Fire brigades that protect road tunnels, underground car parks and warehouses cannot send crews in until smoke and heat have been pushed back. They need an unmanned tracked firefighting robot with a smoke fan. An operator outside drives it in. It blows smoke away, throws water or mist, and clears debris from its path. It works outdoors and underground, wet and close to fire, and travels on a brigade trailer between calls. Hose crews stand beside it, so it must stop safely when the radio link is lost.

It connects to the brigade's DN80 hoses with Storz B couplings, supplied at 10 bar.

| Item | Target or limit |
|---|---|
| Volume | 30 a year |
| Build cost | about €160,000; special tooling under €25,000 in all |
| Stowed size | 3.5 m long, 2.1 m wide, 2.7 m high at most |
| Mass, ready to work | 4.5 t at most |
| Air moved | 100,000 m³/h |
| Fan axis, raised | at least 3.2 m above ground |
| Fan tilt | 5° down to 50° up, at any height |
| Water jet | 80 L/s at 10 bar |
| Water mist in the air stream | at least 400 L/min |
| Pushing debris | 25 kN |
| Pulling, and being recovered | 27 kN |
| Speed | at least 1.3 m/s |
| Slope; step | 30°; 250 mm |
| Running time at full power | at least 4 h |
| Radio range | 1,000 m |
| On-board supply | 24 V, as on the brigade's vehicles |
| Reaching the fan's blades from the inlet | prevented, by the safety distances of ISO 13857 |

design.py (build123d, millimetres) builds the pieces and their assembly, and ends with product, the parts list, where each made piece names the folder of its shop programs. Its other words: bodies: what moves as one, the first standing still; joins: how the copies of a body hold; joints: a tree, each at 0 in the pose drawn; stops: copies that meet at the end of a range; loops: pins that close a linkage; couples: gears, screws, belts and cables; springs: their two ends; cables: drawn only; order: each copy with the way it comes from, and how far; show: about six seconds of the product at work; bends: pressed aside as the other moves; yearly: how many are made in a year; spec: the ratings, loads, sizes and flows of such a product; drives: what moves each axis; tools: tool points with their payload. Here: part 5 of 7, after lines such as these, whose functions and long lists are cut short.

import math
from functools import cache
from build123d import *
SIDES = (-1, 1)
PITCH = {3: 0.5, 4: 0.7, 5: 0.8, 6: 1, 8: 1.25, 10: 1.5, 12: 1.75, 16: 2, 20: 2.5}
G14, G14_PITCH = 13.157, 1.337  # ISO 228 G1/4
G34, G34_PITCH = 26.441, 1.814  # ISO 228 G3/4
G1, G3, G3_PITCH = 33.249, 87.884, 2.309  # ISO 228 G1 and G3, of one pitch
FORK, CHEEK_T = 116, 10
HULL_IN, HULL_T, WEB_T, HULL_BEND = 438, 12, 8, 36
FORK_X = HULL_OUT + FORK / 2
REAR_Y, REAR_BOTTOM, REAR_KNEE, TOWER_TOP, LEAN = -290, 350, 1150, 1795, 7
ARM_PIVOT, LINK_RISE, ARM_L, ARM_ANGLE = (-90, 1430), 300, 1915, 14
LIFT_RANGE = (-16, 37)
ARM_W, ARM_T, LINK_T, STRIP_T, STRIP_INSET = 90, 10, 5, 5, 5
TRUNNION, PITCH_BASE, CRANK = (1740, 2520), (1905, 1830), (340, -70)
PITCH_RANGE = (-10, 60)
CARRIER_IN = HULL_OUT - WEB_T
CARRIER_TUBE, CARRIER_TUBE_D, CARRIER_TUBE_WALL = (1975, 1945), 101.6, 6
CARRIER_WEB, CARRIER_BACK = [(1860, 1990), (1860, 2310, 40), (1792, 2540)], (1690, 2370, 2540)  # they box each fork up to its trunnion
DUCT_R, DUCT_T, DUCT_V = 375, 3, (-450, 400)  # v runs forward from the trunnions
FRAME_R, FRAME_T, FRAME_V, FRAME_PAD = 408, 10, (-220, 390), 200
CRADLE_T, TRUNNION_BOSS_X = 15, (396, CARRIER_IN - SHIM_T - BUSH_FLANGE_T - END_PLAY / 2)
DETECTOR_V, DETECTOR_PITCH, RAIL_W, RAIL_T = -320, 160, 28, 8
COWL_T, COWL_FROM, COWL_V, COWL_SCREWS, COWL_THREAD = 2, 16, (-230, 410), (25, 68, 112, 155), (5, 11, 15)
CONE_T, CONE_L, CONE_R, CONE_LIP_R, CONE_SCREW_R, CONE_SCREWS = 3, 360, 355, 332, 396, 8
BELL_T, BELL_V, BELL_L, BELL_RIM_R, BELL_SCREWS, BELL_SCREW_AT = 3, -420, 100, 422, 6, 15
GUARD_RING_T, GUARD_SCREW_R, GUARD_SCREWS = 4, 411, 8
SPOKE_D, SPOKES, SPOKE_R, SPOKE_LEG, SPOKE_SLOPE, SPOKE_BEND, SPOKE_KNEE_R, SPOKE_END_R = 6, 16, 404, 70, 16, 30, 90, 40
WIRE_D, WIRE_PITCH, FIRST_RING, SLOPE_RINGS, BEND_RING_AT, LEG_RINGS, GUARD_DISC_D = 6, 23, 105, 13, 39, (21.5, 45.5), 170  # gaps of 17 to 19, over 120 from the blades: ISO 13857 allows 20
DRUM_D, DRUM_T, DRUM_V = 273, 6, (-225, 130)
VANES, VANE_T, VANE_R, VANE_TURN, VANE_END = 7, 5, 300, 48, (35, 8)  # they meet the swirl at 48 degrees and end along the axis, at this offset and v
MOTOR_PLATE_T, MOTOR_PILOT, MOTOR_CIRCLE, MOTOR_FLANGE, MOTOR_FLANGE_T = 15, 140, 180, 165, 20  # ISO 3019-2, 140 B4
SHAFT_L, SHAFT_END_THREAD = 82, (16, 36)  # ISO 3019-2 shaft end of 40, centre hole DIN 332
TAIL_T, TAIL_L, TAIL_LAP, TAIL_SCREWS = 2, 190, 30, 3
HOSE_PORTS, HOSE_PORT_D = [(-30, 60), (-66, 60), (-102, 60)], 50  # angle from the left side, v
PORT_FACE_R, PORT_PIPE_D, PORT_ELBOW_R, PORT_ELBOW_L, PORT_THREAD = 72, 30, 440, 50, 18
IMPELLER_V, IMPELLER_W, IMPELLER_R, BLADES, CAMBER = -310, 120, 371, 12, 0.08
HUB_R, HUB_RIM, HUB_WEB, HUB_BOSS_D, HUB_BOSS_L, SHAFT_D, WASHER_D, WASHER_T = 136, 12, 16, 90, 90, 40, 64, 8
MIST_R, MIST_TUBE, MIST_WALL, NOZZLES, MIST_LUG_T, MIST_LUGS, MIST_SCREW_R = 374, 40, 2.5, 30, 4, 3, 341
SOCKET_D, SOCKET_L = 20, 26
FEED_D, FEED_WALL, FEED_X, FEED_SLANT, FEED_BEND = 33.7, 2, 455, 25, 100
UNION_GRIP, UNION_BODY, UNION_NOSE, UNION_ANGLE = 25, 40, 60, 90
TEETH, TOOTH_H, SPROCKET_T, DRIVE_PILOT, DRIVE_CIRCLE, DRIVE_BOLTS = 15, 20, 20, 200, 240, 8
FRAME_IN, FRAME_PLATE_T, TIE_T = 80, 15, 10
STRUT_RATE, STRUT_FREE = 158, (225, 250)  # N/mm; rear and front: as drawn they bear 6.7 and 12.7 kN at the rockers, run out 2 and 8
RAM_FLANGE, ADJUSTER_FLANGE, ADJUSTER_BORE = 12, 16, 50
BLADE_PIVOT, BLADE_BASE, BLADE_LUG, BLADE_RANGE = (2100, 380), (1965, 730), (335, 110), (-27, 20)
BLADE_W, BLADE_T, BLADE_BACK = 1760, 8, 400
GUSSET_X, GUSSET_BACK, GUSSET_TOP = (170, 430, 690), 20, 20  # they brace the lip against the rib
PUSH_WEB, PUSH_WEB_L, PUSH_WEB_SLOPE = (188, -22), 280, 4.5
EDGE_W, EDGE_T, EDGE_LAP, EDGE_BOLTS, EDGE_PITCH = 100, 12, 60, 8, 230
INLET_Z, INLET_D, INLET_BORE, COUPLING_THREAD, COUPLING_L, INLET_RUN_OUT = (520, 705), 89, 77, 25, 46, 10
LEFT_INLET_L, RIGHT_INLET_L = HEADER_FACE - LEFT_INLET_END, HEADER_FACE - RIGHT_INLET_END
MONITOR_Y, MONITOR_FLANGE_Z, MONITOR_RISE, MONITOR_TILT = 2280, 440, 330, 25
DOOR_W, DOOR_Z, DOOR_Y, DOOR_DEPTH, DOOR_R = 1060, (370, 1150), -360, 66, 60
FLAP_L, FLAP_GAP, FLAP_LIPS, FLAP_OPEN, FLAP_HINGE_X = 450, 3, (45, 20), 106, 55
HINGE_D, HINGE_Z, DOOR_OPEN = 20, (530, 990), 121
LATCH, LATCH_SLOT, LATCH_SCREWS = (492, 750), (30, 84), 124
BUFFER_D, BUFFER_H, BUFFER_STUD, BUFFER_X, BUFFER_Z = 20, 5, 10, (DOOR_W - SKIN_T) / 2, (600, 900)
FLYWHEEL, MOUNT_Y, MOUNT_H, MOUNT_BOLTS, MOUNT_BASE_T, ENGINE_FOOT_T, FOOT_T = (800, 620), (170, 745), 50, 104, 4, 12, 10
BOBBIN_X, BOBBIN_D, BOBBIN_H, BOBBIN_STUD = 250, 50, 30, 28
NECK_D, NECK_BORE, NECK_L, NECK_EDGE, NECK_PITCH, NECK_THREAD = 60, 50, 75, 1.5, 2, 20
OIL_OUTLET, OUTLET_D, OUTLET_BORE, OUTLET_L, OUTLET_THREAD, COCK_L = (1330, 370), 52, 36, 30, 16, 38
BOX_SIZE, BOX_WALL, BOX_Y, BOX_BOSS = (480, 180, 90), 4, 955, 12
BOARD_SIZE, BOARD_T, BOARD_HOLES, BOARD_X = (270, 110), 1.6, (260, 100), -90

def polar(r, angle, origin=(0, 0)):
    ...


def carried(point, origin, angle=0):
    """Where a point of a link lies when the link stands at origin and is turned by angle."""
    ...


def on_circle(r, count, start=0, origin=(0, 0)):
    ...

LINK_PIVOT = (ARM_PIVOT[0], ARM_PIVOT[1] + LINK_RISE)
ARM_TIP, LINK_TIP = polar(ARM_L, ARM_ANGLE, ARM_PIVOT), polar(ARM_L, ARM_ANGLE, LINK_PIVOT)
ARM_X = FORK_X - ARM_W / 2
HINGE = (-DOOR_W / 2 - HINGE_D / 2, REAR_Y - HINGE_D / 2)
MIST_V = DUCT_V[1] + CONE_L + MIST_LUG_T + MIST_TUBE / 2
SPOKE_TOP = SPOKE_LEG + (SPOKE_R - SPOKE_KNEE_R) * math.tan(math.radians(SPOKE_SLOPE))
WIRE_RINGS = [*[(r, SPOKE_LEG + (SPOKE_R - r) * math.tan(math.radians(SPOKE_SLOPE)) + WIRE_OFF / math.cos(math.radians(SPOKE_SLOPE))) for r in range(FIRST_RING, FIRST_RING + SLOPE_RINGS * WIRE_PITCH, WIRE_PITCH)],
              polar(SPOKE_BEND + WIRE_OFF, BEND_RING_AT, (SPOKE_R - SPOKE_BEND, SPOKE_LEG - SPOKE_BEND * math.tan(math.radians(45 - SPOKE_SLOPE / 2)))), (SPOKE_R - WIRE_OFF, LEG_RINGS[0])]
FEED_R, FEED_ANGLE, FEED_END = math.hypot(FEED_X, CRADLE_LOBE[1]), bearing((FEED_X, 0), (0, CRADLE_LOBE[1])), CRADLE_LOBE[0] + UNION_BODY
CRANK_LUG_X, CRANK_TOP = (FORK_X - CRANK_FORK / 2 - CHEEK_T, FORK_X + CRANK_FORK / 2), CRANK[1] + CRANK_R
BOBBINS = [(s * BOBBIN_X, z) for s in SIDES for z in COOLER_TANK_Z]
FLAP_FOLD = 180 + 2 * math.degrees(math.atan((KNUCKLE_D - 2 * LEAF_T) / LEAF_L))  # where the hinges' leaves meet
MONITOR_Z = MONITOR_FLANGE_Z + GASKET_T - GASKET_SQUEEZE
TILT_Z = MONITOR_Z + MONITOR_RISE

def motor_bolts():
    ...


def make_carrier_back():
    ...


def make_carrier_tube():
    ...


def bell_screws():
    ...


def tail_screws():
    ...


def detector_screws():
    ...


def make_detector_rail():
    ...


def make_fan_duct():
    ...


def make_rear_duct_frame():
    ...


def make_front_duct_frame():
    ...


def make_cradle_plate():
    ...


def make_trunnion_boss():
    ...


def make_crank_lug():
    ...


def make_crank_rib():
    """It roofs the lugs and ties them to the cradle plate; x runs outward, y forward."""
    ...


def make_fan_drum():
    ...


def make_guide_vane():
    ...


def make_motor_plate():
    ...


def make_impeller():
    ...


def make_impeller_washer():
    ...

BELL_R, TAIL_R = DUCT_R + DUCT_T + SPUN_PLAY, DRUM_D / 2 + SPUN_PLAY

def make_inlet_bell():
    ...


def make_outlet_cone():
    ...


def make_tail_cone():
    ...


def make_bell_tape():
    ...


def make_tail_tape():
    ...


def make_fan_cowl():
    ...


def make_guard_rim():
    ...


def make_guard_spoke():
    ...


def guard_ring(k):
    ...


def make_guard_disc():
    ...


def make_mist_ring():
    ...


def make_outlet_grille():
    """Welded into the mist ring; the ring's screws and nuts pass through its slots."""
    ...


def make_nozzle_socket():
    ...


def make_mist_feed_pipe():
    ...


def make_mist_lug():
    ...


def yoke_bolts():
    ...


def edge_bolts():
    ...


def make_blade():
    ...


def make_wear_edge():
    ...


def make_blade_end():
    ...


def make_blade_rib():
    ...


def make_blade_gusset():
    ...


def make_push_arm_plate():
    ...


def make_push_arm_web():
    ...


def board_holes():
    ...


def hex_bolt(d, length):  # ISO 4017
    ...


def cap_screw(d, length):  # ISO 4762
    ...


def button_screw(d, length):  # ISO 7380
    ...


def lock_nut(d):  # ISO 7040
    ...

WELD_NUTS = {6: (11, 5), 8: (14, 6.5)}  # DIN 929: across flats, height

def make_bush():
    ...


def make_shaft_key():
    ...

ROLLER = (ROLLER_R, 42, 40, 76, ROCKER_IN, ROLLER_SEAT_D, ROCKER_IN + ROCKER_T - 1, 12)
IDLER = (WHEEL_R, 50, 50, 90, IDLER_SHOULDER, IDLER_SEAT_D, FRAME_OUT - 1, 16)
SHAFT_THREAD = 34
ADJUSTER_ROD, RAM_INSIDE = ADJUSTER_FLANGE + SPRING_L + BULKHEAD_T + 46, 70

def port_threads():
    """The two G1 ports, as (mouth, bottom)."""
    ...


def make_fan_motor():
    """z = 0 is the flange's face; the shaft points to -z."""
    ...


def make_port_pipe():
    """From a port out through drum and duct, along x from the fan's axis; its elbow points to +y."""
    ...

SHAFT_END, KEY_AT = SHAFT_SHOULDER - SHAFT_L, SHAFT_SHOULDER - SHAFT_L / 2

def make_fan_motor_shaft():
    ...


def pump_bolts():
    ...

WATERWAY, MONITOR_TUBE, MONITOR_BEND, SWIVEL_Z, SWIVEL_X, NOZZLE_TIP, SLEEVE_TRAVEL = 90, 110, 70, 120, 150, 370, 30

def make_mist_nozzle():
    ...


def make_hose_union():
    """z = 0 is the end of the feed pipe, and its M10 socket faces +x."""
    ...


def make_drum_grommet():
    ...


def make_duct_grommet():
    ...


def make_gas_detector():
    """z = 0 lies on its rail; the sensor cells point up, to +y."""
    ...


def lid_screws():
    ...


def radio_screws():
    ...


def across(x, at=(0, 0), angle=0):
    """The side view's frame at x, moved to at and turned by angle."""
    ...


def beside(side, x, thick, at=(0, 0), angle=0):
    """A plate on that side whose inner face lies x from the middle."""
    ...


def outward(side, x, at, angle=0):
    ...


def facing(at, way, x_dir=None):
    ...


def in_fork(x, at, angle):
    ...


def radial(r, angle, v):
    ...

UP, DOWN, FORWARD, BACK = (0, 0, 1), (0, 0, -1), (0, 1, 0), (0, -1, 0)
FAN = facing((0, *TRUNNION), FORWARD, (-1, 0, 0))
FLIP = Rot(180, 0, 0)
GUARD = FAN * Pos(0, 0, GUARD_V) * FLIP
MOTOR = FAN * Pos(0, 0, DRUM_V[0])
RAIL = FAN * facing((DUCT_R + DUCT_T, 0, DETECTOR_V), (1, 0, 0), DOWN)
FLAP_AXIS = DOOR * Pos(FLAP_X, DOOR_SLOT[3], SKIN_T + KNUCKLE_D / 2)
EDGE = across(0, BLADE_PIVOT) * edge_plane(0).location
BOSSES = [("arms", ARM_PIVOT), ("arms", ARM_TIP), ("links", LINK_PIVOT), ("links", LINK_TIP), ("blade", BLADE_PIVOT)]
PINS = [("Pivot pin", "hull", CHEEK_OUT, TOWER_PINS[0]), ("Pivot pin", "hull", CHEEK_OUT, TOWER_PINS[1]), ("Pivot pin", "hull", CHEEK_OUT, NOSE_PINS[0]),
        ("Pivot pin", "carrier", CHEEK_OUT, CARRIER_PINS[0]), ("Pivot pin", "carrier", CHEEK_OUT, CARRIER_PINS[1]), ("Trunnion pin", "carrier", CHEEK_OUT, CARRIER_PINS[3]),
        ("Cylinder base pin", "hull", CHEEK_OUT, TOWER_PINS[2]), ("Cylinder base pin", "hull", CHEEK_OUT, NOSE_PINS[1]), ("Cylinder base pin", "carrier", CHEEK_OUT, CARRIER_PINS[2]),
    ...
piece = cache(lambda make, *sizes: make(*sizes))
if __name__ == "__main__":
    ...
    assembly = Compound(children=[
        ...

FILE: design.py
        *[in_fork(s * FORK_X, (CARRIER_BACK[0], sum(CARRIER_BACK[1:]) / 2), 90) * piece(make_carrier_back) for s in SIDES],  # Carrier back
        across(-CARRIER_IN, CARRIER_TUBE) * make_carrier_tube(),  # Carrier tube-1

        FAN * make_fan_duct(),  # Fan duct-1
        FAN * Pos(0, 0, FRAME_V[0]) * make_rear_duct_frame(),  # Rear duct frame-1
        FAN * Pos(0, 0, FRAME_V[1]) * make_front_duct_frame(),  # Front duct frame-1
        *[beside(s, FRAME_R, CRADLE_T, TRUNNION) * piece(make_cradle_plate) for s in SIDES],  # Cradle plate
        *[outward(s, TRUNNION_BOSS_X[0], TRUNNION) * piece(make_trunnion_boss) for s in SIDES],  # Trunnion boss
        *[outward(s, TRUNNION_BOSS_X[1], TRUNNION) * piece(make_bush) for s in SIDES],  # Trunnion bush
        *[beside(s, x, CHEEK_T, TRUNNION) * piece(make_crank_lug) for s in SIDES for x in CRANK_LUG_X],  # Crank lug
        *[facing((0, TRUNNION[0], TRUNNION[1] + CRANK_TOP + CHEEK_T / 2), (0, 0, s), (s, 0, 0)) * piece(make_crank_rib) for s in SIDES],  # Crank rib
        FAN * make_fan_drum(),  # Fan drum-1
        *[FAN * Rot(0, 0, 360 * k / VANES) * piece(make_guide_vane) for k in range(VANES)],  # Guide vane
        MOTOR * Pos(0, 0, -MOTOR_PLATE_T) * make_motor_plate(),  # Motor plate-1
        *[FAN * Rot(0, 0, angle) * Pos(0, 0, v) * piece(make_drum_grommet) for angle, v in HOSE_PORTS],  # Drum grommet
        *[FAN * Rot(0, 0, angle) * Pos(0, 0, v) * piece(make_duct_grommet) for angle, v in HOSE_PORTS],  # Duct grommet
        MOTOR * make_fan_motor(),  # Fan motor-1
        MOTOR * make_fan_motor_shaft(),  # Fan motor shaft-1
        *[FAN * Rot(0, 0, angle) * Pos(0, 0, v) * Rot(90, 0, 0) * piece(make_port_pipe) for angle, v in HOSE_PORTS[:2]],  # Port pipe
        *[MOTOR * Pos(*p, MOTOR_FLANGE_T) * cap_screw(12, 35) for p in motor_bolts()],  # Fan motor bolt, thread lock
        MOTOR * facing((SHAFT_D / 2 - 5, 0, KEY_AT), (1, 0, 0), UP) * make_shaft_key(),  # Shaft key-1
        FAN * Pos(0, 0, IMPELLER_V) * make_impeller(),  # Impeller-1
        FAN * Pos(0, 0, IMPELLER_V - HUB_BOSS_L / 2) * FLIP * make_impeller_washer(),  # Impeller washer-1
        FAN * Pos(0, 0, IMPELLER_V - HUB_BOSS_L / 2 - WASHER_T) * FLIP * hex_bolt(16, 45),  # Impeller bolt, thread lock-1
        FAN * Pos(0, 0, DRUM_V[1] - TAIL_LAP + TAIL_L) * FLIP * make_tail_cone(),  # Tail cone-1
        FAN * make_tail_tape(),  # Tail tape-1
        FAN * make_bell_tape(),  # Bell tape-1
        *[radial(TAIL_R + TAIL_T, *at) * button_screw(5, 10) for at in tail_screws()],  # Tail cone screw, thread lock
        FAN * Pos(0, 0, BELL_V) * FLIP * make_inlet_bell(),  # Inlet bell-1
        *[radial(DUCT_R, *at) * FLIP * button_screw(6, 16) for at in bell_screws()],  # Bell screw
        *[radial(BELL_R + BELL_T, *at) * piece(lock_nut, 6) for at in bell_screws()],  # Bell nut
        GUARD * Pos(0, 0, -GUARD_RING_T) * make_guard_rim(),  # Guard rim-1
        *[GUARD * Rot(0, 0, 360 * k / SPOKES) * Rot(90, 0, 0) * piece(make_guard_spoke) for k in range(SPOKES)],  # Guard spoke

        GUARD * Pos(0, 0, WIRE_RINGS[0][1]) * guard_ring(0),  # Guard ring A-1
        GUARD * Pos(0, 0, WIRE_RINGS[1][1]) * guard_ring(1),  # Guard ring B-1
        GUARD * Pos(0, 0, WIRE_RINGS[2][1]) * guard_ring(2),  # Guard ring C-1
        GUARD * Pos(0, 0, WIRE_RINGS[3][1]) * guard_ring(3),  # Guard ring D-1
        GUARD * Pos(0, 0, WIRE_RINGS[4][1]) * guard_ring(4),  # Guard ring E-1
        GUARD * Pos(0, 0, WIRE_RINGS[5][1]) * guard_ring(5),  # Guard ring F-1
        GUARD * Pos(0, 0, WIRE_RINGS[6][1]) * guard_ring(6),  # Guard ring G-1
        GUARD * Pos(0, 0, WIRE_RINGS[7][1]) * guard_ring(7),  # Guard ring H-1
        GUARD * Pos(0, 0, WIRE_RINGS[8][1]) * guard_ring(8),  # Guard ring I-1
        GUARD * Pos(0, 0, WIRE_RINGS[9][1]) * guard_ring(9),  # Guard ring J-1
        GUARD * Pos(0, 0, WIRE_RINGS[10][1]) * guard_ring(10),  # Guard ring K-1
        GUARD * Pos(0, 0, WIRE_RINGS[11][1]) * guard_ring(11),  # Guard ring L-1
        GUARD * Pos(0, 0, WIRE_RINGS[12][1]) * guard_ring(12),  # Guard ring M-1
        GUARD * Pos(0, 0, WIRE_RINGS[13][1]) * guard_ring(13),  # Guard ring N-1
        *[GUARD * Pos(0, 0, z) * piece(guard_ring, 14) for z in LEG_RINGS],  # Guard ring O
        GUARD * Pos(0, 0, SPOKE_TOP + SPOKE_D / 2) * make_guard_disc(),  # Guard disc-1
        *[GUARD * Pos(*p) * button_screw(6, 16) for p in on_circle(GUARD_SCREW_R, GUARD_SCREWS, 180 / SPOKES)],  # Guard screw
        *[GUARD * Pos(*p, -GUARD_RING_T - BELL_T) * FLIP * piece(lock_nut, 6) for p in on_circle(GUARD_SCREW_R, GUARD_SCREWS, 180 / SPOKES)],  # Guard nut
        FAN * Pos(0, 0, DUCT_V[1] + CONE_L) * FLIP * make_outlet_cone(),  # Outlet cone-1
        *[FAN * Pos(*p, DUCT_V[1] + CONE_T) * button_screw(8, 12) for p in on_circle(CONE_SCREW_R, CONE_SCREWS)],  # Cone screw, thread lock
        FAN * Rot(0, 0, COWL_FROM) * make_fan_cowl(),  # Fan cowl-1
        *[radial(FRAME_R + COWL_T, a, v + FRAME_T / 2) * button_screw(5, 10) for a in COWL_SCREWS for v in FRAME_V],  # Cowl screw, thread lock
        RAIL * make_detector_rail(),  # Detector rail-1
        RAIL * Pos(0, 0, RAIL_T) * make_gas_detector(),  # Gas detector-1
        *[RAIL * Pos(*p, RAIL_T + 6) * button_screw(6, 12) for p in detector_screws()],  # Detector screw, thread lock
        FAN * Pos(0, 0, MIST_V) * make_mist_ring(),  # Mist ring-1
        FAN * Pos(0, 0, MIST_V) * make_outlet_grille(),  # Outlet grille-1
        FAN * Rot(0, 0, FEED_ANGLE) * Rot(90, 0, 0) * make_mist_feed_pipe(),  # Mist feed pipe-1
        FAN * Pos(*polar(FEED_R, FEED_ANGLE), FEED_END) * make_hose_union(),  # Hose union-1
        *[FAN * Pos(*p, MIST_V + MIST_TUBE / 2 - 8) * piece(make_nozzle_socket) for p in on_circle(MIST_R, NOZZLES, 180 / NOZZLES)],  # Nozzle socket
        *[FAN * Pos(*p, MIST_V + MIST_TUBE / 2 - 8 + SOCKET_L) * piece(make_mist_nozzle) for p in on_circle(MIST_R, NOZZLES, 180 / NOZZLES)],  # Mist nozzle
        *[FAN * Rot(0, 0, 360 * k / MIST_LUGS) * Pos(MIST_SCREW_R, 0, DUCT_V[1] + CONE_L) * piece(make_mist_lug) for k in range(MIST_LUGS)],  # Mist lug
        *[FAN * Pos(*p, DUCT_V[1] + CONE_L + MIST_LUG_T) * button_screw(6, 16) for p in on_circle(MIST_SCREW_R, MIST_LUGS)],  # Mist lug screw
        *[FAN * Pos(*p, DUCT_V[1] + CONE_L - CONE_T) * FLIP * piece(lock_nut, 6) for p in on_circle(MIST_SCREW_R, MIST_LUGS)],  # Mist lug nut

        across(0, BLADE_PIVOT) * make_blade(),  # Blade-1
        across(0, BLADE_PIVOT) * make_blade_rib(),  # Blade rib-1
        *[across(s * x, BLADE_PIVOT) * piece(make_blade_gusset) for s in SIDES for x in GUSSET_X],  # Blade gusset
        *[beside(s, BLADE_W / 2 - BLADE_T, BLADE_T, BLADE_PIVOT) * piece(make_blade_end) for s in SIDES],  # Blade end
        *[beside(s, x, ARM_T, BLADE_PIVOT) * piece(make_push_arm_plate) for s in SIDES for x in (ARM_X, ARM_X + ARM_W - ARM_T)],  # Push arm plate
        *[in_fork(s * FORK_X, carried(PUSH_WEB, BLADE_PIVOT), PUSH_WEB_SLOPE) * piece(make_push_arm_web) for s in SIDES],  # Push arm web
        EDGE * Pos(0, 0, BLADE_T) * make_wear_edge(),  # Wear edge-1
        *[EDGE * Pos(*p, BLADE_T + EDGE_T) * hex_bolt(12, 40) for p in edge_bolts()],  # Edge bolt
        *[EDGE * Pos(*p) * FLIP * piece(lock_nut, 12) for p in edge_bolts()],  # Edge nut
    ])


# ---------------------------------------------------------------- the product
YELLOW, GREY, DARK, BLACK, PALE = "#f0cd1a paint", "#96999e paint", "#74777c paint", "#1d1c20 paint", "#d4d5da paint"
S355, S235, STAINLESS, ALUMINIUM = "structural steel S355", "mild steel S235", "stainless steel 304", "aluminium 5052-H32"
HANDS, OVER_HULL = ("left", "right"), (0, 0, 1600)


def made(material, finish, *names, **more):
    return {name: {"folder": name.lower().replace(" ", "_"), "material": material, "finish": finish, **more} for name in names}


def standard(size, *names, finish="zinc steel"):
    return {name: {"bought": size, "finish": finish} for name in names}


def unit(what, **parts):
    """A bought unit; each part is (material, finish, kilograms, threads...)."""
    return {name.replace("_", " "): {"bought": what, "material": material, "finish": finish, "grams": round(1000 * kg), **({"threads": list(threads)} if threads else {})}
            for name, (material, finish, kg, *threads) in parts.items()}


def thread(d, a, b, male=False, pitch=None):
    return {"male": male, "d": d, "pitch": pitch or PITCH[d], "from": list(a), "to": list(b)}


def tapped(d, points, z0, z1):
    return [thread(d, (*p, z0), (*p, z1)) for p in points]


def n(name, *numbers):
    return [f"{name}-{k}" for k in numbers or (1,)]


def run(name, count, block_=0):
    """The block-th run of count copies."""
    return n(name, *range(block_ * count + 1, (block_ + 1) * count + 1))


def joined(how, some, others):
    return [[a, b, how] for a in some for b in others]


def paired(how, some, others):
    return [[a, b, how] for a, b in zip(some, others)]


def put(copies, way=None, travel=60):
    return {"put": copies, "from": list(way), "travel": travel} if way else {"put": copies}


def led(copies, *path):
    return {"put": copies, "path": [list(move) for move in path]}


def group(name, *steps):
    return {"group": name, "steps": list(steps)}


def along_x(way):
    return (way, 0, 0)


def in_side_view(angle):
    return (0, *polar(1, angle))


def hinge(name, on, moves, at, x=0, **more):
    return {"name": name, "type": "hinge", "on": on, "moves": moves, "at": [x, *at], "axis": [1, 0, 0], **more}


def slide(name, on, moves, at, x, angle, span, **more):
    return {"name": name, "type": "slide", "on": on, "moves": moves, "at": [x, *at], "axis": list(in_side_view(angle)), "range": list(span), **more}


def loop(a, b, at, x):
    return {"between": [a, b], "at": [x, *at], "axis": [1, 0, 0]}


def pipe_thread(length):
    return thread(G14, (0, 0, 0), (0, 0, -length), True, G14_PITCH)


def inlet_thread(length):
    return thread(G3, (0, 0, length), (0, 0, length - COUPLING_THREAD), True, G3_PITCH)


def shaft_threads(wheel):
    end, size = wheel[-2:]
    return [thread(size, (0, 0, s * end), (0, 0, s * (end - SHAFT_THREAD))) for s in SIDES]


STUD = thread(16, (0, 0, 0), (0, 0, -16), True, 1.5)
SOCKET_M10 = thread(10, (0, 0, 0), (0, 0, 18))
BUSH = ("bronze", "bronze", 0.28)
WELD_NUT = {d: (S235, "steel", round(across * across * high / 2e5, 3), thread(d, (0, 0, 0), (0, 0, high))) for d, (across, high) in WELD_NUTS.items()}
GUARD_RINGS = [f"Guard ring {letter}" for letter in "ABCDEFGHIJKLMNO"]

pieces = {
    **made(S355, DARK, "Hull floor", "Belly plate", "Left hull side", "Right hull side", "Left tower cheek", "Right tower cheek", "Tower rib", "Nose web", "Nose cheek", "Nose plate", "Engine bearer", "Shelf",
           "Hull sill", "Outrigger pad", "Front tow lug"),
    **made(S355, "#b4b6bc paint", "Rear frame"),
    **made(S355, DARK, "Arm plate", "Arm top", "Arm bottom", "Link inner plate", "Link outer plate", "Link top", "Link bottom", "Pivot boss", "Keeper",
           "Carrier outer plate", "Carrier inner plate", "Carrier web", "Carrier back", "Carrier tube"),
    **made(S355, GREY, "Arm cross beam", "Link cross tube"),
    **made(S355, BLACK, "Track inner plate", "Track outer plate", "Track tie", "Spring bulkhead", "Idler pad", "Idler washer", "Outrigger", "Rear outrigger flange", "Front outrigger flange", "Guard post",
           "Bogie plate", "Bogie sleeve", "Stop bar", "Rocker plate", "Rocker sleeve", "Yoke leg", "Yoke base"),
    **made(S355, PALE, "Blade", "Blade rib", "Push arm plate", "Push arm web", "Rear tow lug"),
    **made(S355, YELLOW, "Blade end", "Cradle plate", "Crank lug", "Crank rib"),
    **made(S355, GREY, "Rear duct frame", "Front duct frame", "Trunnion boss", "Motor plate"),
    **made(S235, "#b9bcc4 paint", "Fan duct", "Detector rail"),
    **made(S235, DARK, "Fan drum", "Guide vane", "Electrics tray"),
    **made(S235, GREY, "Grease cover"),
    **made(S235, BLACK, "Track guard", "Fuel tank shell", "Fuel tank top", "Fuel tank end", "Oil tank shell", "Oil tank wall", "Oil tank end", "Tank ring", "Drain socket"),
    **made(S235, BLACK, "Tank outlet", threads=[thread(OUTLET_D, (0, 0, OUTLET_L), (0, 0, OUTLET_L - OUTLET_THREAD), True, NECK_PITCH)]),
    **made(S235, BLACK, "Filler neck", threads=[thread(NECK_D, (0, 0, NECK_L), (0, 0, NECK_L - NECK_THREAD), True, NECK_PITCH)]),
    **made(S235, YELLOW, "Hood skin", "Left hood side", "Right hood side", "Roof hatch", "Front hatch", "Deck", "Lamp hood roof", "Lamp hood cheek", "Door face", "Door rim", "Door grille"),
    **made(STAINLESS, YELLOW, "Inlet awning"),
    **made(STAINLESS, "stainless steel", "Guard rim", "Guard spoke", "Guard disc", *GUARD_RINGS, "Water main", "Monitor header", "Mist header", "Monitor riser", "Header cap", "Mist stub",
           "Monitor flange", "Mist ring", "Outlet grille", "Mist feed pipe", "Mist lug", "Nozzle socket", "Impeller washer", "Pivot shim", "Idler shim", "Cover shim"),
    **made(STAINLESS, "stainless steel", "Trunnion shim", folder="pivot_shim"),
    **made(STAINLESS, "stainless steel", "Left inlet pipe", threads=[inlet_thread(LEFT_INLET_L)]),
    **made(STAINLESS, "stainless steel", "Right inlet pipe", threads=[inlet_thread(RIGHT_INLET_L)]),
    **made(ALUMINIUM, YELLOW, "Fan cowl", "Outlet cone", "Coupling flap"),
    **made(ALUMINIUM, "#b9bcc4 paint", "Inlet bell", "Tail cone"),
    **made("aluminium A356", "#55585e paint", "Impeller"),
    **made("steel C45", "chrome", "Pivot pin", "Trunnion pin", "Cylinder base pin", "Cylinder rod pin", "Crank pin", "Frame pin", "Bogie pin"),
    **made("steel C45", "zinc steel", "Guide bush"),
    **made("wear steel 450 HB", BLACK, "Sprocket", "Wear edge"),
    **made("spring steel", BLACK, "Recoil spring"),
    **made("rubber EPDM", "black rubber", "Monitor gasket"),
    **made("rubber NBR", "black rubber", "Tank gasket"),
    **made("FR4", "green", "Control board"),
    **made(S355, BLACK, "Track bridge"),
    **made(S355, PALE, "Blade gusset"),
    **made(S355, "#b02020 paint", "Arm prop"),
    **made(S235, DARK, "Service cover", "Stop plate"),
    **made(S235, BLACK, "Hub cover"),
    **made("steel C45", "chrome", "Top roller pin"),
    **standard("ISO4017 M6x16", "Tank head bolt, thread lock"),
    **standard("ISO4017 M8x16", "Service cover bolt"),
    **standard("ISO4017 M8x20", "Box bolt, thread lock", "Tray bolt, thread lock"),
    **standard("ISO4017 M10x16", "Keeper bolt, thread lock", "Tank bolt, thread lock", "Mount bolt, thread lock", "Arm prop bolt"),
    **standard("ISO4017 M10x20", "Lamp bolt, thread lock", "Camera bolt, thread lock", "Belly bolt, thread lock", "Cooler bolt, thread lock", "Wall bolt, thread lock",
               "Shelf bolt, thread lock", "Rear bolt, thread lock"),
    **standard("ISO4017 M10x20", "Guard bolt, thread lock", finish="blackened steel"),
    **standard("ISO4017 M10x25", "Cradle bolt, thread lock"),
    **standard("ISO4017 M10x30", "Pump bolt, thread lock", "Adjuster bolt, thread lock"),
    **standard("ISO4017 M12x25", "Engine bolt, thread lock"),
    **standard("ISO4017 M12x30", "Roller bolt, thread lock"),
    **standard("ISO4017 M12x40", "Edge bolt"),
    **standard("ISO4017 M16x40", "Monitor bolt, thread lock", "Idler bolt, thread lock"),
    **standard("ISO4017 M16x45", "Impeller bolt, thread lock"),
    **standard("ISO4762 M3x8", "Board screw"),
    **standard("ISO4762 M4x10", "Radio screw"),
    **standard("ISO4762 M12x30", "Travel motor screw, thread lock"),
    **standard("ISO4762 M12x35", "Fan motor bolt, thread lock"),
    **standard("ISO4762 M12x40", "Sprocket screw, thread lock"),
    **standard("ISO4762 M16x35", "Outrigger screw, thread lock"),
    **standard("ISO2338 20x40", "Dowel", finish="steel"),
    **standard("ISO10642 M5x16", "Leaf screw", finish="stainless steel"),
    **standard("ISO7380 M5x10", "Cowl screw, thread lock", "Tail cone screw, thread lock", finish="stainless steel"),
    **standard("ISO7380 M6x10", "Grease cover screw", "Hub cover screw", finish="stainless steel"),
    **standard("ISO7380 M6x12", "Detector screw, thread lock", "Hatch screw", "Hood rear screw", "Stop plate screw", finish="stainless steel"),
    **standard("ISO7380 M6x16", "Lid screw", "Guard screw", "Mist lug screw", "Bell screw", "Panel screw", "Latch screw", "Isolator screw", finish="stainless steel"),
    **standard("ISO7380 M8x12", "Cone screw, thread lock", finish="stainless steel"),
    **standard("ISO7380 M8x16", "Deck screw", finish="stainless steel"),
    **standard("ISO7380 M8x30", "Hood screw", finish="stainless steel"),
    **standard("ISO7040 M5", "Leaf nut", finish="stainless steel"),
    **standard("ISO7040 M6", "Guard nut", "Mist lug nut", "Bell nut", finish="stainless steel"),
    **standard("ISO7040 M12", "Edge nut"),
    **unit("weld nut DIN 929 M8, for the hood", Hood_nut=WELD_NUT[8]),
    **unit("weld nut DIN 929 M8, for the tray", Tray_nut=WELD_NUT[8]),
    **unit("weld nut DIN 929 M6, for the panel", Panel_nut=WELD_NUT[6]),
    **unit("weld nut DIN 929 M6, for the latch", Latch_nut=WELD_NUT[6]),
    **unit("weld nut DIN 929 M6, for the hood's skin", Skin_nut=WELD_NUT[6]),
    **unit("hardened clamping washer DIN 6340 M12", Roller_washer=("steel", "zinc steel", 0.033)),
    **unit("parallel key DIN 6885 A 12 x 8 x 70", Shaft_key=("steel", "steel", 0.05)),
    **unit("lock nut M30 x 2", Adjuster_nut=("steel", "zinc steel", 0.23, thread(30, (0, 0, 0), (0, 0, 26), pitch=2))),
    **unit("panel nut M16 x 1.5", Stud_nut=("brass", "nickel", 0.01, thread(16, (0, 0, 0), (0, 0, 6), pitch=1.5))),
    **unit("panel nut M22 x 1.5", Switch_nut=("brass", "nickel", 0.012, thread(22, (0, 0, 0), (0, 0, 6), pitch=1.5))),
    **unit("lock nut G1/4", Nozzle_nut=("brass", "brass", 0.009, thread(G14, (0, 0, 0), (0, 0, 6), pitch=G14_PITCH))),
    **unit("flanged bronze bush 40 x 50 x 40, flange 65 x 5, with graphite plugs, for arm pivots", Pivot_bush=BUSH),
    **unit("flanged bronze bush 40 x 50 x 40, flange 65 x 5, with graphite plugs, for trunnions", Trunnion_bush=BUSH),
    **unit("flanged bronze bush 40 x 50 x 40, flange 65 x 5, with graphite plugs, for bogies", Bogie_bush=BUSH),
    **unit("flanged bronze bush 40 x 50 x 40, flange 65 x 5, with graphite plugs, for rockers", Rocker_bush=BUSH),
    **unit("track roller 180 x 60, 25 kN, filled with oil for life, plain bearings behind two metal face seals",
           Track_roller=("steel", BLACK, 8.5), Roller_shaft=("steel", BLACK, 1.4, *shaft_threads(ROLLER))),
    **unit("track idler 380 x 60, 70 kN, filled with oil for life, plain bearings behind two metal face seals",
           Idler=("cast steel", BLACK, 25), Idler_shaft=("steel", BLACK, 3.6, *shaft_threads(IDLER))),
    **unit("track carrier roller 120 x 60, 5 kN, hub 158 with two sealed plain bearings for a pin of 30", Top_roller=("steel", BLACK, 5.9)),
    **unit("rubber track 320 x 86 x 53, forged steel cores and steel cord", Track_belt=("rubber NR", "#242328 rubber", 155)),
    **unit("travel drive 4400 N m: axial piston motor 35 cm3, 300 bar, two-stage planetary reducer 30:1, spring-applied disc brake 200 N m on the motor shaft, face seals, speed encoder, disconnect cap for towing",
           Travel_motor=("cast iron", BLACK, 30, *tapped(12, on_circle(DRIVE_CIRCLE / 2, DRIVE_BOLTS, 22.5), -FRAME_IN, 20 - FRAME_IN)),
           Travel_hub=("cast iron", BLACK, 24, *tapped(12, on_circle(DRIVE_CIRCLE / 2, DRIVE_BOLTS), -SPROCKET_T / 2, -30))),
    **unit(f"suspension strut: hydraulic damper 36/18 x 52, cushioned at its ends, with coil spring {STRUT_RATE} N/mm, free length {STRUT_FREE[0]}",
           Rear_strut_body=("steel", BLACK, 2.4), Rear_strut_rod=("steel, hard chromed", "chrome", 2.1), Rear_strut_spring=("spring steel", BLACK, 2.4)),
    **unit(f"suspension strut: hydraulic damper 36/18 x 52, cushioned at its ends, with coil spring {STRUT_RATE} N/mm, free length {STRUT_FREE[1]}",
           Strut_body=("steel", BLACK, 2.4), Strut_rod=("steel, hard chromed", "chrome", 2.1), Strut_spring=("spring steel", "#b02020 paint", 2.4)),
    **unit("track adjuster: grease cylinder 50 x 60 with spring seat, guide rod and fill valve",
           Adjuster_ram=("steel, hard chromed", "chrome", 2.5, *tapped(10, yoke_bolts(), 0, RAM_FLANGE)),
           Adjuster_cylinder=("steel", BLACK, 10.5, thread(30, (0, 0, ADJUSTER_ROD), (0, 0, ADJUSTER_ROD - 52), True, 2))),
    **unit("hydraulic cylinder 63/35 x 330, 180 bar, counterbalance valve, stroke potentiometer", Lift_cylinder_barrel=("steel", DARK, 9.5), Lift_cylinder_rod=("steel, hard chromed", "chrome", 6.5)),
    **unit("hydraulic cylinder 40/25 x 378, 180 bar, counterbalance valve, stroke potentiometer", Pitch_cylinder_barrel=("steel", DARK, 5), Pitch_cylinder_rod=("steel, hard chromed", "chrome", 2.8)),
    **unit("hydraulic cylinder 63/35 x 207, 180 bar, counterbalance valve, stroke potentiometer", Blade_cylinder_barrel=("steel", DARK, 7), Blade_cylinder_rod=("steel, hard chromed", "chrome", 4.6)),
    **unit("hydraulic fan motor: axial piston 80 cm3, 250 bar, 2000 rpm, flange ISO 3019-2 140 B4, keyed shaft 40 x 82, run-down valve, speed encoder",
           Fan_motor=("cast iron", BLACK, 24, *[thread(G1, *port, pitch=G3_PITCH) for port in port_threads()]),
           Fan_motor_shaft=("steel", "steel", 4, thread(SHAFT_END_THREAD[0], (0, 0, SHAFT_END), (0, 0, SHAFT_END + SHAFT_END_THREAD[1])))),
    **unit("hydraulic pipe 30 x 4 with G1 stud and swivel elbow for hose DN19",
           Port_pipe=("steel", "zinc steel", 1.7, thread(G1, (PORT_FACE_R, 0, 0), (PORT_FACE_R - PORT_THREAD + 2, 0, 0), True, G3_PITCH))),
    **unit("diesel power unit, four cylinders, turbocharged and aftercooled, 85 kW at 2600 rpm, SAE 4, electric governor actuator, three-wire Hall speed sender with open collector, raised oil and fuel filters, starter and alternator 24 V 80 A, air filter, lagged silencer with spark arrester",
           Engine=("cast iron", "#3a3d42 paint", 385, *[thread(10, (x, 0, z), (x, -25, z)) for x, z in pump_bolts()]),
           Air_filter=("steel", BLACK, 6), Silencer=("stainless steel", "stainless steel", 13)),
    **unit("fail-safe engine mount, 200 kg, 50 high, M12, flange holes 104 apart", Engine_mount=("steel and rubber", "black", 0.8, thread(12, (0, 0, MOUNT_H), (0, 0, MOUNT_H - 14)))),
    **unit("rubber buffer 50 x 30, stud M10 x 28 and tapped hole",
           Cooler_bobbin=("steel and rubber", "black", 0.14, thread(10, (0, 0, 0), (0, 0, 10)), thread(10, (0, 0, BOBBIN_H), (0, 0, BOBBIN_H + BOBBIN_STUD), True))),
    **unit("self-adhesive EPDM sponge strip 15 x 25, drawn squeezed", Cooler_seal=("EPDM foam", "black rubber", 0.12)),
    **unit("self-adhesive EPDM sponge tape 25 x 3, drawn squeezed, for the bell", Bell_tape=("EPDM foam", "black rubber", 0.027)),
    **unit("self-adhesive EPDM sponge tape 25 x 3, drawn squeezed, for the tail cone", Tail_tape=("EPDM foam", "black rubber", 0.01)),
    **unit("pump stack: fan pump 71 cm3 and two travel pumps 32 cm3 in closed loops, charge pump, service pump 14 cm3, common case drain DN19, elastic coupling, 24 V proportional controls", Pump_stack=("cast iron", BLACK, 125)),
    **unit("cooler pack: radiator 60 kW and oil cooler 25 kW with bypass valve and shroud",
           Cooler=("aluminium", BLACK, 48, *[thread(10, (x, REAR_Y + HULL_T + BOBBIN_H, z), (x, REAR_Y + HULL_T + BOBBIN_H + BOBBIN_STUD + 2, z)) for x, z in BOBBINS])),
    **unit("shell and tube heat exchanger 30 kW, oil and coolant against fire water", Heat_exchanger=("brass", "#2f4f8f paint", 14)),
    **unit("motor ball valve DN40 24 V, spring return, with strainer, O-ring socket for pipe 48.3 and a tapping ahead of the ball", Mist_valve=("stainless steel", "stainless steel", 5)),
    **unit("solenoid water valve DN20 24 V 12 W, normally open, with strainer and two inlets that have a check flap each", Spray_valve=("stainless steel", "stainless steel", 2.5)),
    **unit("check valve G3/4 with sealing ring and hose tail 19", Check_valve=(STAINLESS, "stainless steel", 0.22, thread(G34, (0, 0, 0), (0, 0, -12), True, G34_PITCH))),
    **unit("starter battery 24 V 60 Ah: two lead-acid blocks L2 of 12 V with their link, clamped in their tray", Battery=("lead and polypropylene", "black plastic", 34)),
    **unit("battery terminal fuse 300 A with post clamp", Main_fuse=("brass", "black plastic", 0.12)),
    **unit("MIDI fuse 30 A in its covered holder", Supply_fuse=("PA6", "black plastic", 0.06)),
    **unit("load-sensing valve bank, four sections, 24 V 0.6 A coils, with brake release valve and return filter", Valve_bank=("cast iron", "#2f4f8f paint", 26)),
    **unit("vented filler cap M60 x 2", Filler_cap=("aluminium", "black", 0.15, thread(NECK_D, (0, 0, -18), (0, 0, 0), pitch=2))),
    **unit("tank cover 180 with two dip pipes and level sender 10 to 180 ohm", Tank_head=("mild steel S235", "zinc steel", 2.6)),
    **unit("suction cock DN32 with strainer, M52 x 2", Suction_cock=("brass", "brass", 0.9, thread(OUTLET_D, (0, 0, -OUTLET_THREAD), (0, 0, 0), pitch=NECK_PITCH))),
    **unit("screw plug DIN 910 G1/4 with sealing ring and magnet", Tank_plug=("steel", "zinc steel", 0.02, pipe_thread(8))),
    **unit("remote water monitor 80 L/s, 16 bar, DN100, ball-race swivels, a 24 V 60 W worm gear motor with potentiometer on each, jet and fog nozzle with 24 V actuator",
           Monitor_base=("stainless steel", "#c4c6cc paint", 11), Monitor_turret=("stainless steel", "#c4c6cc paint", 13), Monitor_barrel=("aluminium", "#c4c6cc paint", 6),
           Nozzle_sleeve=("aluminium", "black anodised", 2)),
    **unit("Storz B hose coupling DN80, G3, with gasket, swivel and check flap", Hose_coupling=("aluminium", "aluminium", 0.8, thread(G3, (0, 0, -COUPLING_THREAD), (0, 0, 0), pitch=G3_PITCH))),
    **unit("mist nozzle G1/4, 24 L/min at 10 bar", Mist_nozzle=("brass", "brass", 0.03, pipe_thread(10))),
    **unit("deflector bulkhead spray nozzle G1/4 with hose tail, 10 L/min at 10 bar", Cooling_nozzle=("brass", "brass", 0.05, pipe_thread(HULL_T))),
    **unit("full cone bulkhead spray nozzle G1/4 with hose tail, 120 degrees, 10 L/min at 10 bar", Track_nozzle=("brass", "brass", 0.04, pipe_thread(HULL_T))),
    **unit("screw plug DIN 910 G1/4 with sealing ring", Drain_plug=(STAINLESS, "stainless steel", 0.02, pipe_thread(8))),
    **unit("cutting ring union for pipe 33.7 with swivel elbow for hose DN32",
           Hose_union=(STAINLESS, "stainless steel", 1.6, thread(10, (FEED_X - FRAME_R - CRADLE_T, 0, -UNION_BODY), (FEED_X - FRAME_R - CRADLE_T - 12, 0, -UNION_BODY)))),
    **unit("friction hinge 50 x 50, 1.5 N m, for countersunk M5", Fixed_leaf=("zinc die-cast", YELLOW, 0.071), Moving_leaf=("zinc die-cast", YELLOW, 0.049)),
    **unit("weld-on bullet hinge 20 x 120, 170 kg a pair", Hinge_lower_half=(S235, YELLOW, 0.178), Hinge_upper_half=(S235, YELLOW, 0.102), Hinge_ring=("brass", "brass", 0.003)),
    **unit("quarter-turn compression latch with T-handle and adjustable grip", Latch_body=("zinc", BLACK, 0.3), Latch_bar=("steel", BLACK, 0.25)),
    **unit("rear LED lamp and warning light 24 V 12 W", Tail_lamp_housing=("aluminium", "#4a4c52 paint", 1.1), Tail_lamp_lens=("polycarbonate", "#5a1418 plastic", 0.3)),
    **unit("alarm sounder 24 V 15 W", Sounder=("ABS", "#7a1616 plastic", 0.6, STUD)),
    **unit("LED strobe 24 V 6 W", Strobe=("polycarbonate", "#7a1616 plastic", 0.3, STUD)),
    **unit("rubber grommet for a 16 hole, 8 inside", Grommet=("rubber EPDM", "black rubber", 0.002)),
    **unit("rubber grommet for a 60 hole, 54 inside", Hose_bush=("rubber EPDM", "black rubber", 0.012)),
    **unit("rubber grommet for a 50 hole in a wall of 6, 44 inside", Drum_grommet=("rubber EPDM", "black rubber", 0.006)),
    **unit("rubber grommet for a 50 hole in a wall of 3, 44 inside", Duct_grommet=("rubber EPDM", "black rubber", 0.005)),
    **unit("rubber buffer 20 x 5 on a stud M6 x 10", Door_buffer=("rubber EPDM", "black rubber", 0.007, thread(6, (0, 0, 0), (0, 0, -BUFFER_STUD), True))),
    **unit("vehicle aerial, for control, diversity or video", Aerial=("ABS", "black plastic", 0.15, STUD)),
    **unit("LED work lamp 24 V 27 W, IP67", Work_lamp=("aluminium", BLACK, 0.6, SOCKET_M10)),
    **unit("sealed camera 24 V 4 W, IP68", Camera=("aluminium", PALE, 0.6, SOCKET_M10)),
    **unit("sealed rear camera 24 V 3 W, IP68", Rear_camera=("aluminium", "#4a4c52 paint", 0.3)),
    **unit("six-gas detector 24 V 2 W, RS-485", Gas_detector=("aluminium", BLACK, 0.8)),
    **unit("operator panel with display and reset key, 24 V 5 W, CAN", Control_panel=("aluminium", BLACK, 0.7)),
    **unit("emergency stop button 22 mm, 40 mm head, twist release, 2 NC", Emergency_stop_button=("PA6", "red plastic", 0.06, thread(22, (0, 0, 0), (0, 0, -18), True, 1.5))),
    **unit("battery isolator switch 24 V 300 A, flange 76 with steel sleeves, two studs M10", Battery_isolator=("PA6-GF30", "black plastic", 0.3)),
    **unit("die-cast enclosure 480 x 180 x 95, IP67, with thirteen cable glands and a vent",
           Control_box=("aluminium", GREY, 2.2, *tapped(6, lid_screws(), BOX_SIZE[2], BOX_SIZE[2] - 16), *tapped(3, [(BOARD_X + x, y) for x, y in board_holes()], BOX_BOSS, 2), *tapped(4, radio_screws(), BOX_BOSS, 2)),
           Control_box_lid=("aluminium", GREY, 0.9)),
    **unit("radio control receiver 24 V 3 W, CAN, reset contact, two monitored stop contacts (PL d) that open on stop or radio loss, 1000 m", Radio_receiver=("aluminium", "black anodised", 0.3)),
    **unit("four-channel video transmitter 24 V 10 W", Video_transmitter=("aluminium", "black anodised", 0.3)),
}


def pin_set(row, k):
    """The pin, keeper and bolts of that row of PINS on side k."""
    name = PINS[row][0]
    return n(name, 2 * sum(p[0] == name for p in PINS[:row]) + k + 1), n("Keeper", 2 * row + k + 1), run("Keeper bolt, thread lock", 2, 2 * row + k)


SHIM_WAYS = {0: 0, 1: 90, 2: 270, 3: 180, 4: 180, 5: 180}  # by row of PINS: the way from which they are slipped in


def shims_of(row, k):
    centre = PINS[row][3][0]
    if centre == TRUNNION:
        return n("Trunnion shim", k + 1)
    return [copy for i, (body, at) in enumerate(BOSSES) if at == centre and k == 0 for copy in run("Pivot shim", 2, i)]


def pins_of(body, sides=(0, 1)):
    return [copy for row, p in enumerate(PINS) if p[1] == body for k in sides for part in (*pin_set(row, k), shims_of(row, k)) for copy in part]


def pinning(*rows, sides=(0, 1)):
    """A pin's shims go in just before it."""
    steps = []
    for row in rows:
        for k in sides:
            s, (pin_, keeper, bolts) = SIDES[k], pin_set(row, k)
            steps += [put(shims_of(row, k), in_side_view(SHIM_WAYS[row]), 160)] if shims_of(row, k) else []
            steps += [put(pin_, along_x(s), 220), put(keeper, in_side_view(PINS[row][3][2]), 30), put(bolts, along_x(s), 30)]
    return steps


def pressing(bushes):
    return [put([bush], along_x(s), 60) for bush, s in zip(bushes, SIDES)]


def from_both_sides(copies, travel=60):
    return [put(copies[k::2], along_x(s), travel) for k, s in enumerate(SIDES)]


def bosses_of(body):
    rows = [row for row, boss in enumerate(BOSSES) if boss[0] == body]
    return [c for row in rows for c in run("Pivot boss", 2, row) + run("Pivot bush", 4, row)]


HULL_SIDES, TOWER_CHEEKS = n("Left hull side") + n("Right hull side"), n("Left tower cheek") + n("Right tower cheek")
RINGS = [f"{name}-1" for name in GUARD_RINGS] + n(GUARD_RINGS[-1], 2)
bodies = {
    "hull": n("Hull floor"),
    "arms": run("Arm plate", 4) + run("Arm top", 2) + run("Arm bottom", 2) + n("Arm cross beam") + bosses_of("arms") + pins_of("arms"),
    "links": run("Link inner plate", 2) + run("Link outer plate", 2) + run("Link top", 2) + run("Link bottom", 2) + n("Link cross tube") + bosses_of("links"),
    "carrier": run("Carrier outer plate", 2) + run("Carrier inner plate", 2) + run("Carrier web", 2) + run("Carrier back", 2) + n("Carrier tube") + n("Work lamp", 3, 4) + n("Lamp bolt, thread lock", 3, 4) + pins_of("carrier"),
    "fan": [f"{name}-1" for name in ("Fan duct", "Rear duct frame", "Front duct frame", "Fan drum", "Motor plate", "Fan motor", "Tail cone", "Inlet bell", "Guard rim", "Guard disc", "Outlet cone",
                                     "Fan cowl", "Detector rail", "Gas detector", "Mist ring", "Outlet grille", "Mist feed pipe", "Hose union", "Bell tape", "Tail tape")] + RINGS + n("Camera", 2) + pins_of("fan")
           + [c for name, count in (("Cradle plate", 2), ("Trunnion boss", 2), ("Trunnion bush", 2), ("Crank lug", 4), ("Crank rib", 2), ("Guide vane", VANES), ("Fan motor bolt, thread lock", 4),
                                    ("Tail cone screw, thread lock", TAIL_SCREWS), ("Bell screw", BELL_SCREWS), ("Bell nut", BELL_SCREWS), ("Guard spoke", SPOKES), ("Guard screw", GUARD_SCREWS), ("Guard nut", GUARD_SCREWS),
                                    ("Cone screw, thread lock", CONE_SCREWS), ("Cowl screw, thread lock", 2 * len(COWL_SCREWS)), ("Detector screw, thread lock", 2), ("Drum grommet", 3), ("Duct grommet", 3),
                                    ("Nozzle socket", NOZZLES), ("Mist nozzle", NOZZLES), ("Port pipe", 2), ("Cradle bolt, thread lock", 2),
                                    ("Mist lug", MIST_LUGS), ("Mist lug screw", MIST_LUGS), ("Mist lug nut", MIST_LUGS)) for c in run(name, count)],
    "rotor": n("Fan motor shaft") + n("Shaft key") + n("Impeller") + n("Impeller washer") + n("Impeller bolt, thread lock"),
    "blade": n("Blade") + n("Blade rib") + run("Blade gusset", 2 * len(GUSSET_X)) + run("Blade end", 2) + run("Push arm plate", 4) + run("Push arm web", 2) + n("Wear edge") + run("Edge bolt", EDGE_BOLTS) + run("Edge nut", EDGE_BOLTS) + bosses_of("blade") + pins_of("blade"),
    "turret": n("Monitor turret"),
    "barrel": n("Monitor barrel"),
    "sleeve": n("Nozzle sleeve"),
    "door": n("Door face") + run("Door rim", 2) + run("Door grille", 2) + run("Hinge upper half", 2) + n("Latch body") + run("Latch screw", 2) + run("Latch nut", 2)
            + run("Fixed leaf", 2) + run("Leaf screw", 4) + run("Leaf nut", 4),
    "flap": n("Coupling flap") + run("Moving leaf", 2) + run("Leaf screw", 4, 1) + run("Leaf nut", 4, 1),
    "latch": n("Latch bar"),
}
joints = [
    hinge("lift", "hull", "arms", ARM_PIVOT, range=list(LIFT_RANGE)),
    hinge("guide links", "hull", "links", LINK_PIVOT, range=list(LIFT_RANGE)),
    hinge("carrier", "arms", "carrier", ARM_TIP, range=[-LIFT_RANGE[1], -LIFT_RANGE[0]]),
    hinge("fan pitch", "carrier", "fan", TRUNNION, range=list(PITCH_RANGE)),
    {"name": "fan rotor", "type": "hinge", "on": "fan", "moves": "rotor", "at": [0, TRUNNION[0] + IMPELLER_V, TRUNNION[1]], "axis": [0, 1, 0]},
    hinge("blade", "hull", "blade", BLADE_PIVOT, range=list(BLADE_RANGE)),
    {"name": "monitor pan", "type": "hinge", "on": "hull", "moves": "turret", "at": [0, MONITOR_Y, MONITOR_Z + 90], "axis": [0, 0, 1], "range": [-90, 90]},
    # The controller interlocks the monitor with blade and lift, by their potentiometers
    # The barrel dips only with the blade down. It rises to 55 degrees with the arms stowed and 0.7 more for each degree of lift, so the jet stays clear of the fan
    hinge("monitor tilt", "turret", "barrel", (MONITOR_Y, TILT_Z), 105, range=[-31 - MONITOR_TILT, 90 - MONITOR_TILT], after={"blade": BLADE_RANGE[0], "lift": LIFT_RANGE[1]}),
    slide("nozzle", "barrel", "sleeve", polar(NOZZLE_TIP - 80, MONITOR_TILT, (MONITOR_Y, TILT_Z)), 0, MONITOR_TILT, (-SLEEVE_TRAVEL, 0)),
    # The latch holds the door shut; open, it swings free up to its stop
    {"name": "door", "type": "hinge", "on": "hull", "moves": "door", "at": [*HINGE, HINGE_Z[0]], "axis": [0, 0, -1], "range": [0, DOOR_OPEN], "after": {"latch": 90}, "holds_by": ["Latch bar-1", "Rear frame-1"]},
    {"name": "latch", "type": "hinge", "on": "door", "moves": "latch", "at": [LATCH[0], DOOR_Y, LATCH[1]], "axis": [0, 1, 0], "holds_by": ["Latch bar-1", "Latch body-1"]},
    {"name": "flap", "type": "hinge", "on": "door", "moves": "flap", "at": list(FLAP_AXIS.position + Vector(FLAP_HINGE_X, 0, 0)), "axis": [-1, 0, 0], "range": [-FLAP_OPEN, FLAP_FOLD - FLAP_OPEN],
     "holds_by": ["Moving leaf-2", "Fixed leaf-2"]},
]
loops = [loop("links", "carrier", LINK_TIP, 0)]
stops = [{"joint": "door", "at": DOOR_OPEN, "between": ["Door rim-1", "Rear frame-1"]},
         {"joint": "flap", "at": -FLAP_OPEN, "between": ["Coupling flap-1", "Hose coupling-1"]}, {"joint": "flap", "at": FLAP_FOLD - FLAP_OPEN, "between": ["Moving leaf-1", "Fixed leaf-1"]}]
couples, springs, joins, track_steps = [], [], [], []

drives = [
    {"joint": "lift", "by": ["Lift cylinder barrel-1", "Lift cylinder rod-1"], "rated": 20000, "peak": 29000, "speed": 4.5, "brake": True},
    {"joint": "fan pitch", "by": ["Pitch cylinder barrel-1", "Pitch cylinder rod-1"], "rated": 3000, "peak": 5800, "speed": 6, "brake": True},
    {"joint": "fan rotor", "by": ["Fan motor-1", "Fan motor shaft-1"], "rated": 290, "peak": 296, "speed": 12000},
    {"joint": "blade", "by": ["Blade cylinder barrel-1", "Blade cylinder rod-1"], "rated": 10300, "peak": 14000, "speed": 8, "brake": True},
    {"joint": "monitor pan", "by": ["Monitor base-1", "Monitor turret-1"], "rated": 150, "peak": 300, "speed": 9, "brake": True},
    {"joint": "monitor tilt", "by": ["Monitor turret-1", "Monitor barrel-1"], "rated": 150, "peak": 300, "speed": 9, "brake": True},
    {"joint": "nozzle", "by": ["Monitor barrel-1", "Nozzle sleeve-1"], "rated": 500, "peak": 800, "speed": 10, "brake": True},
]
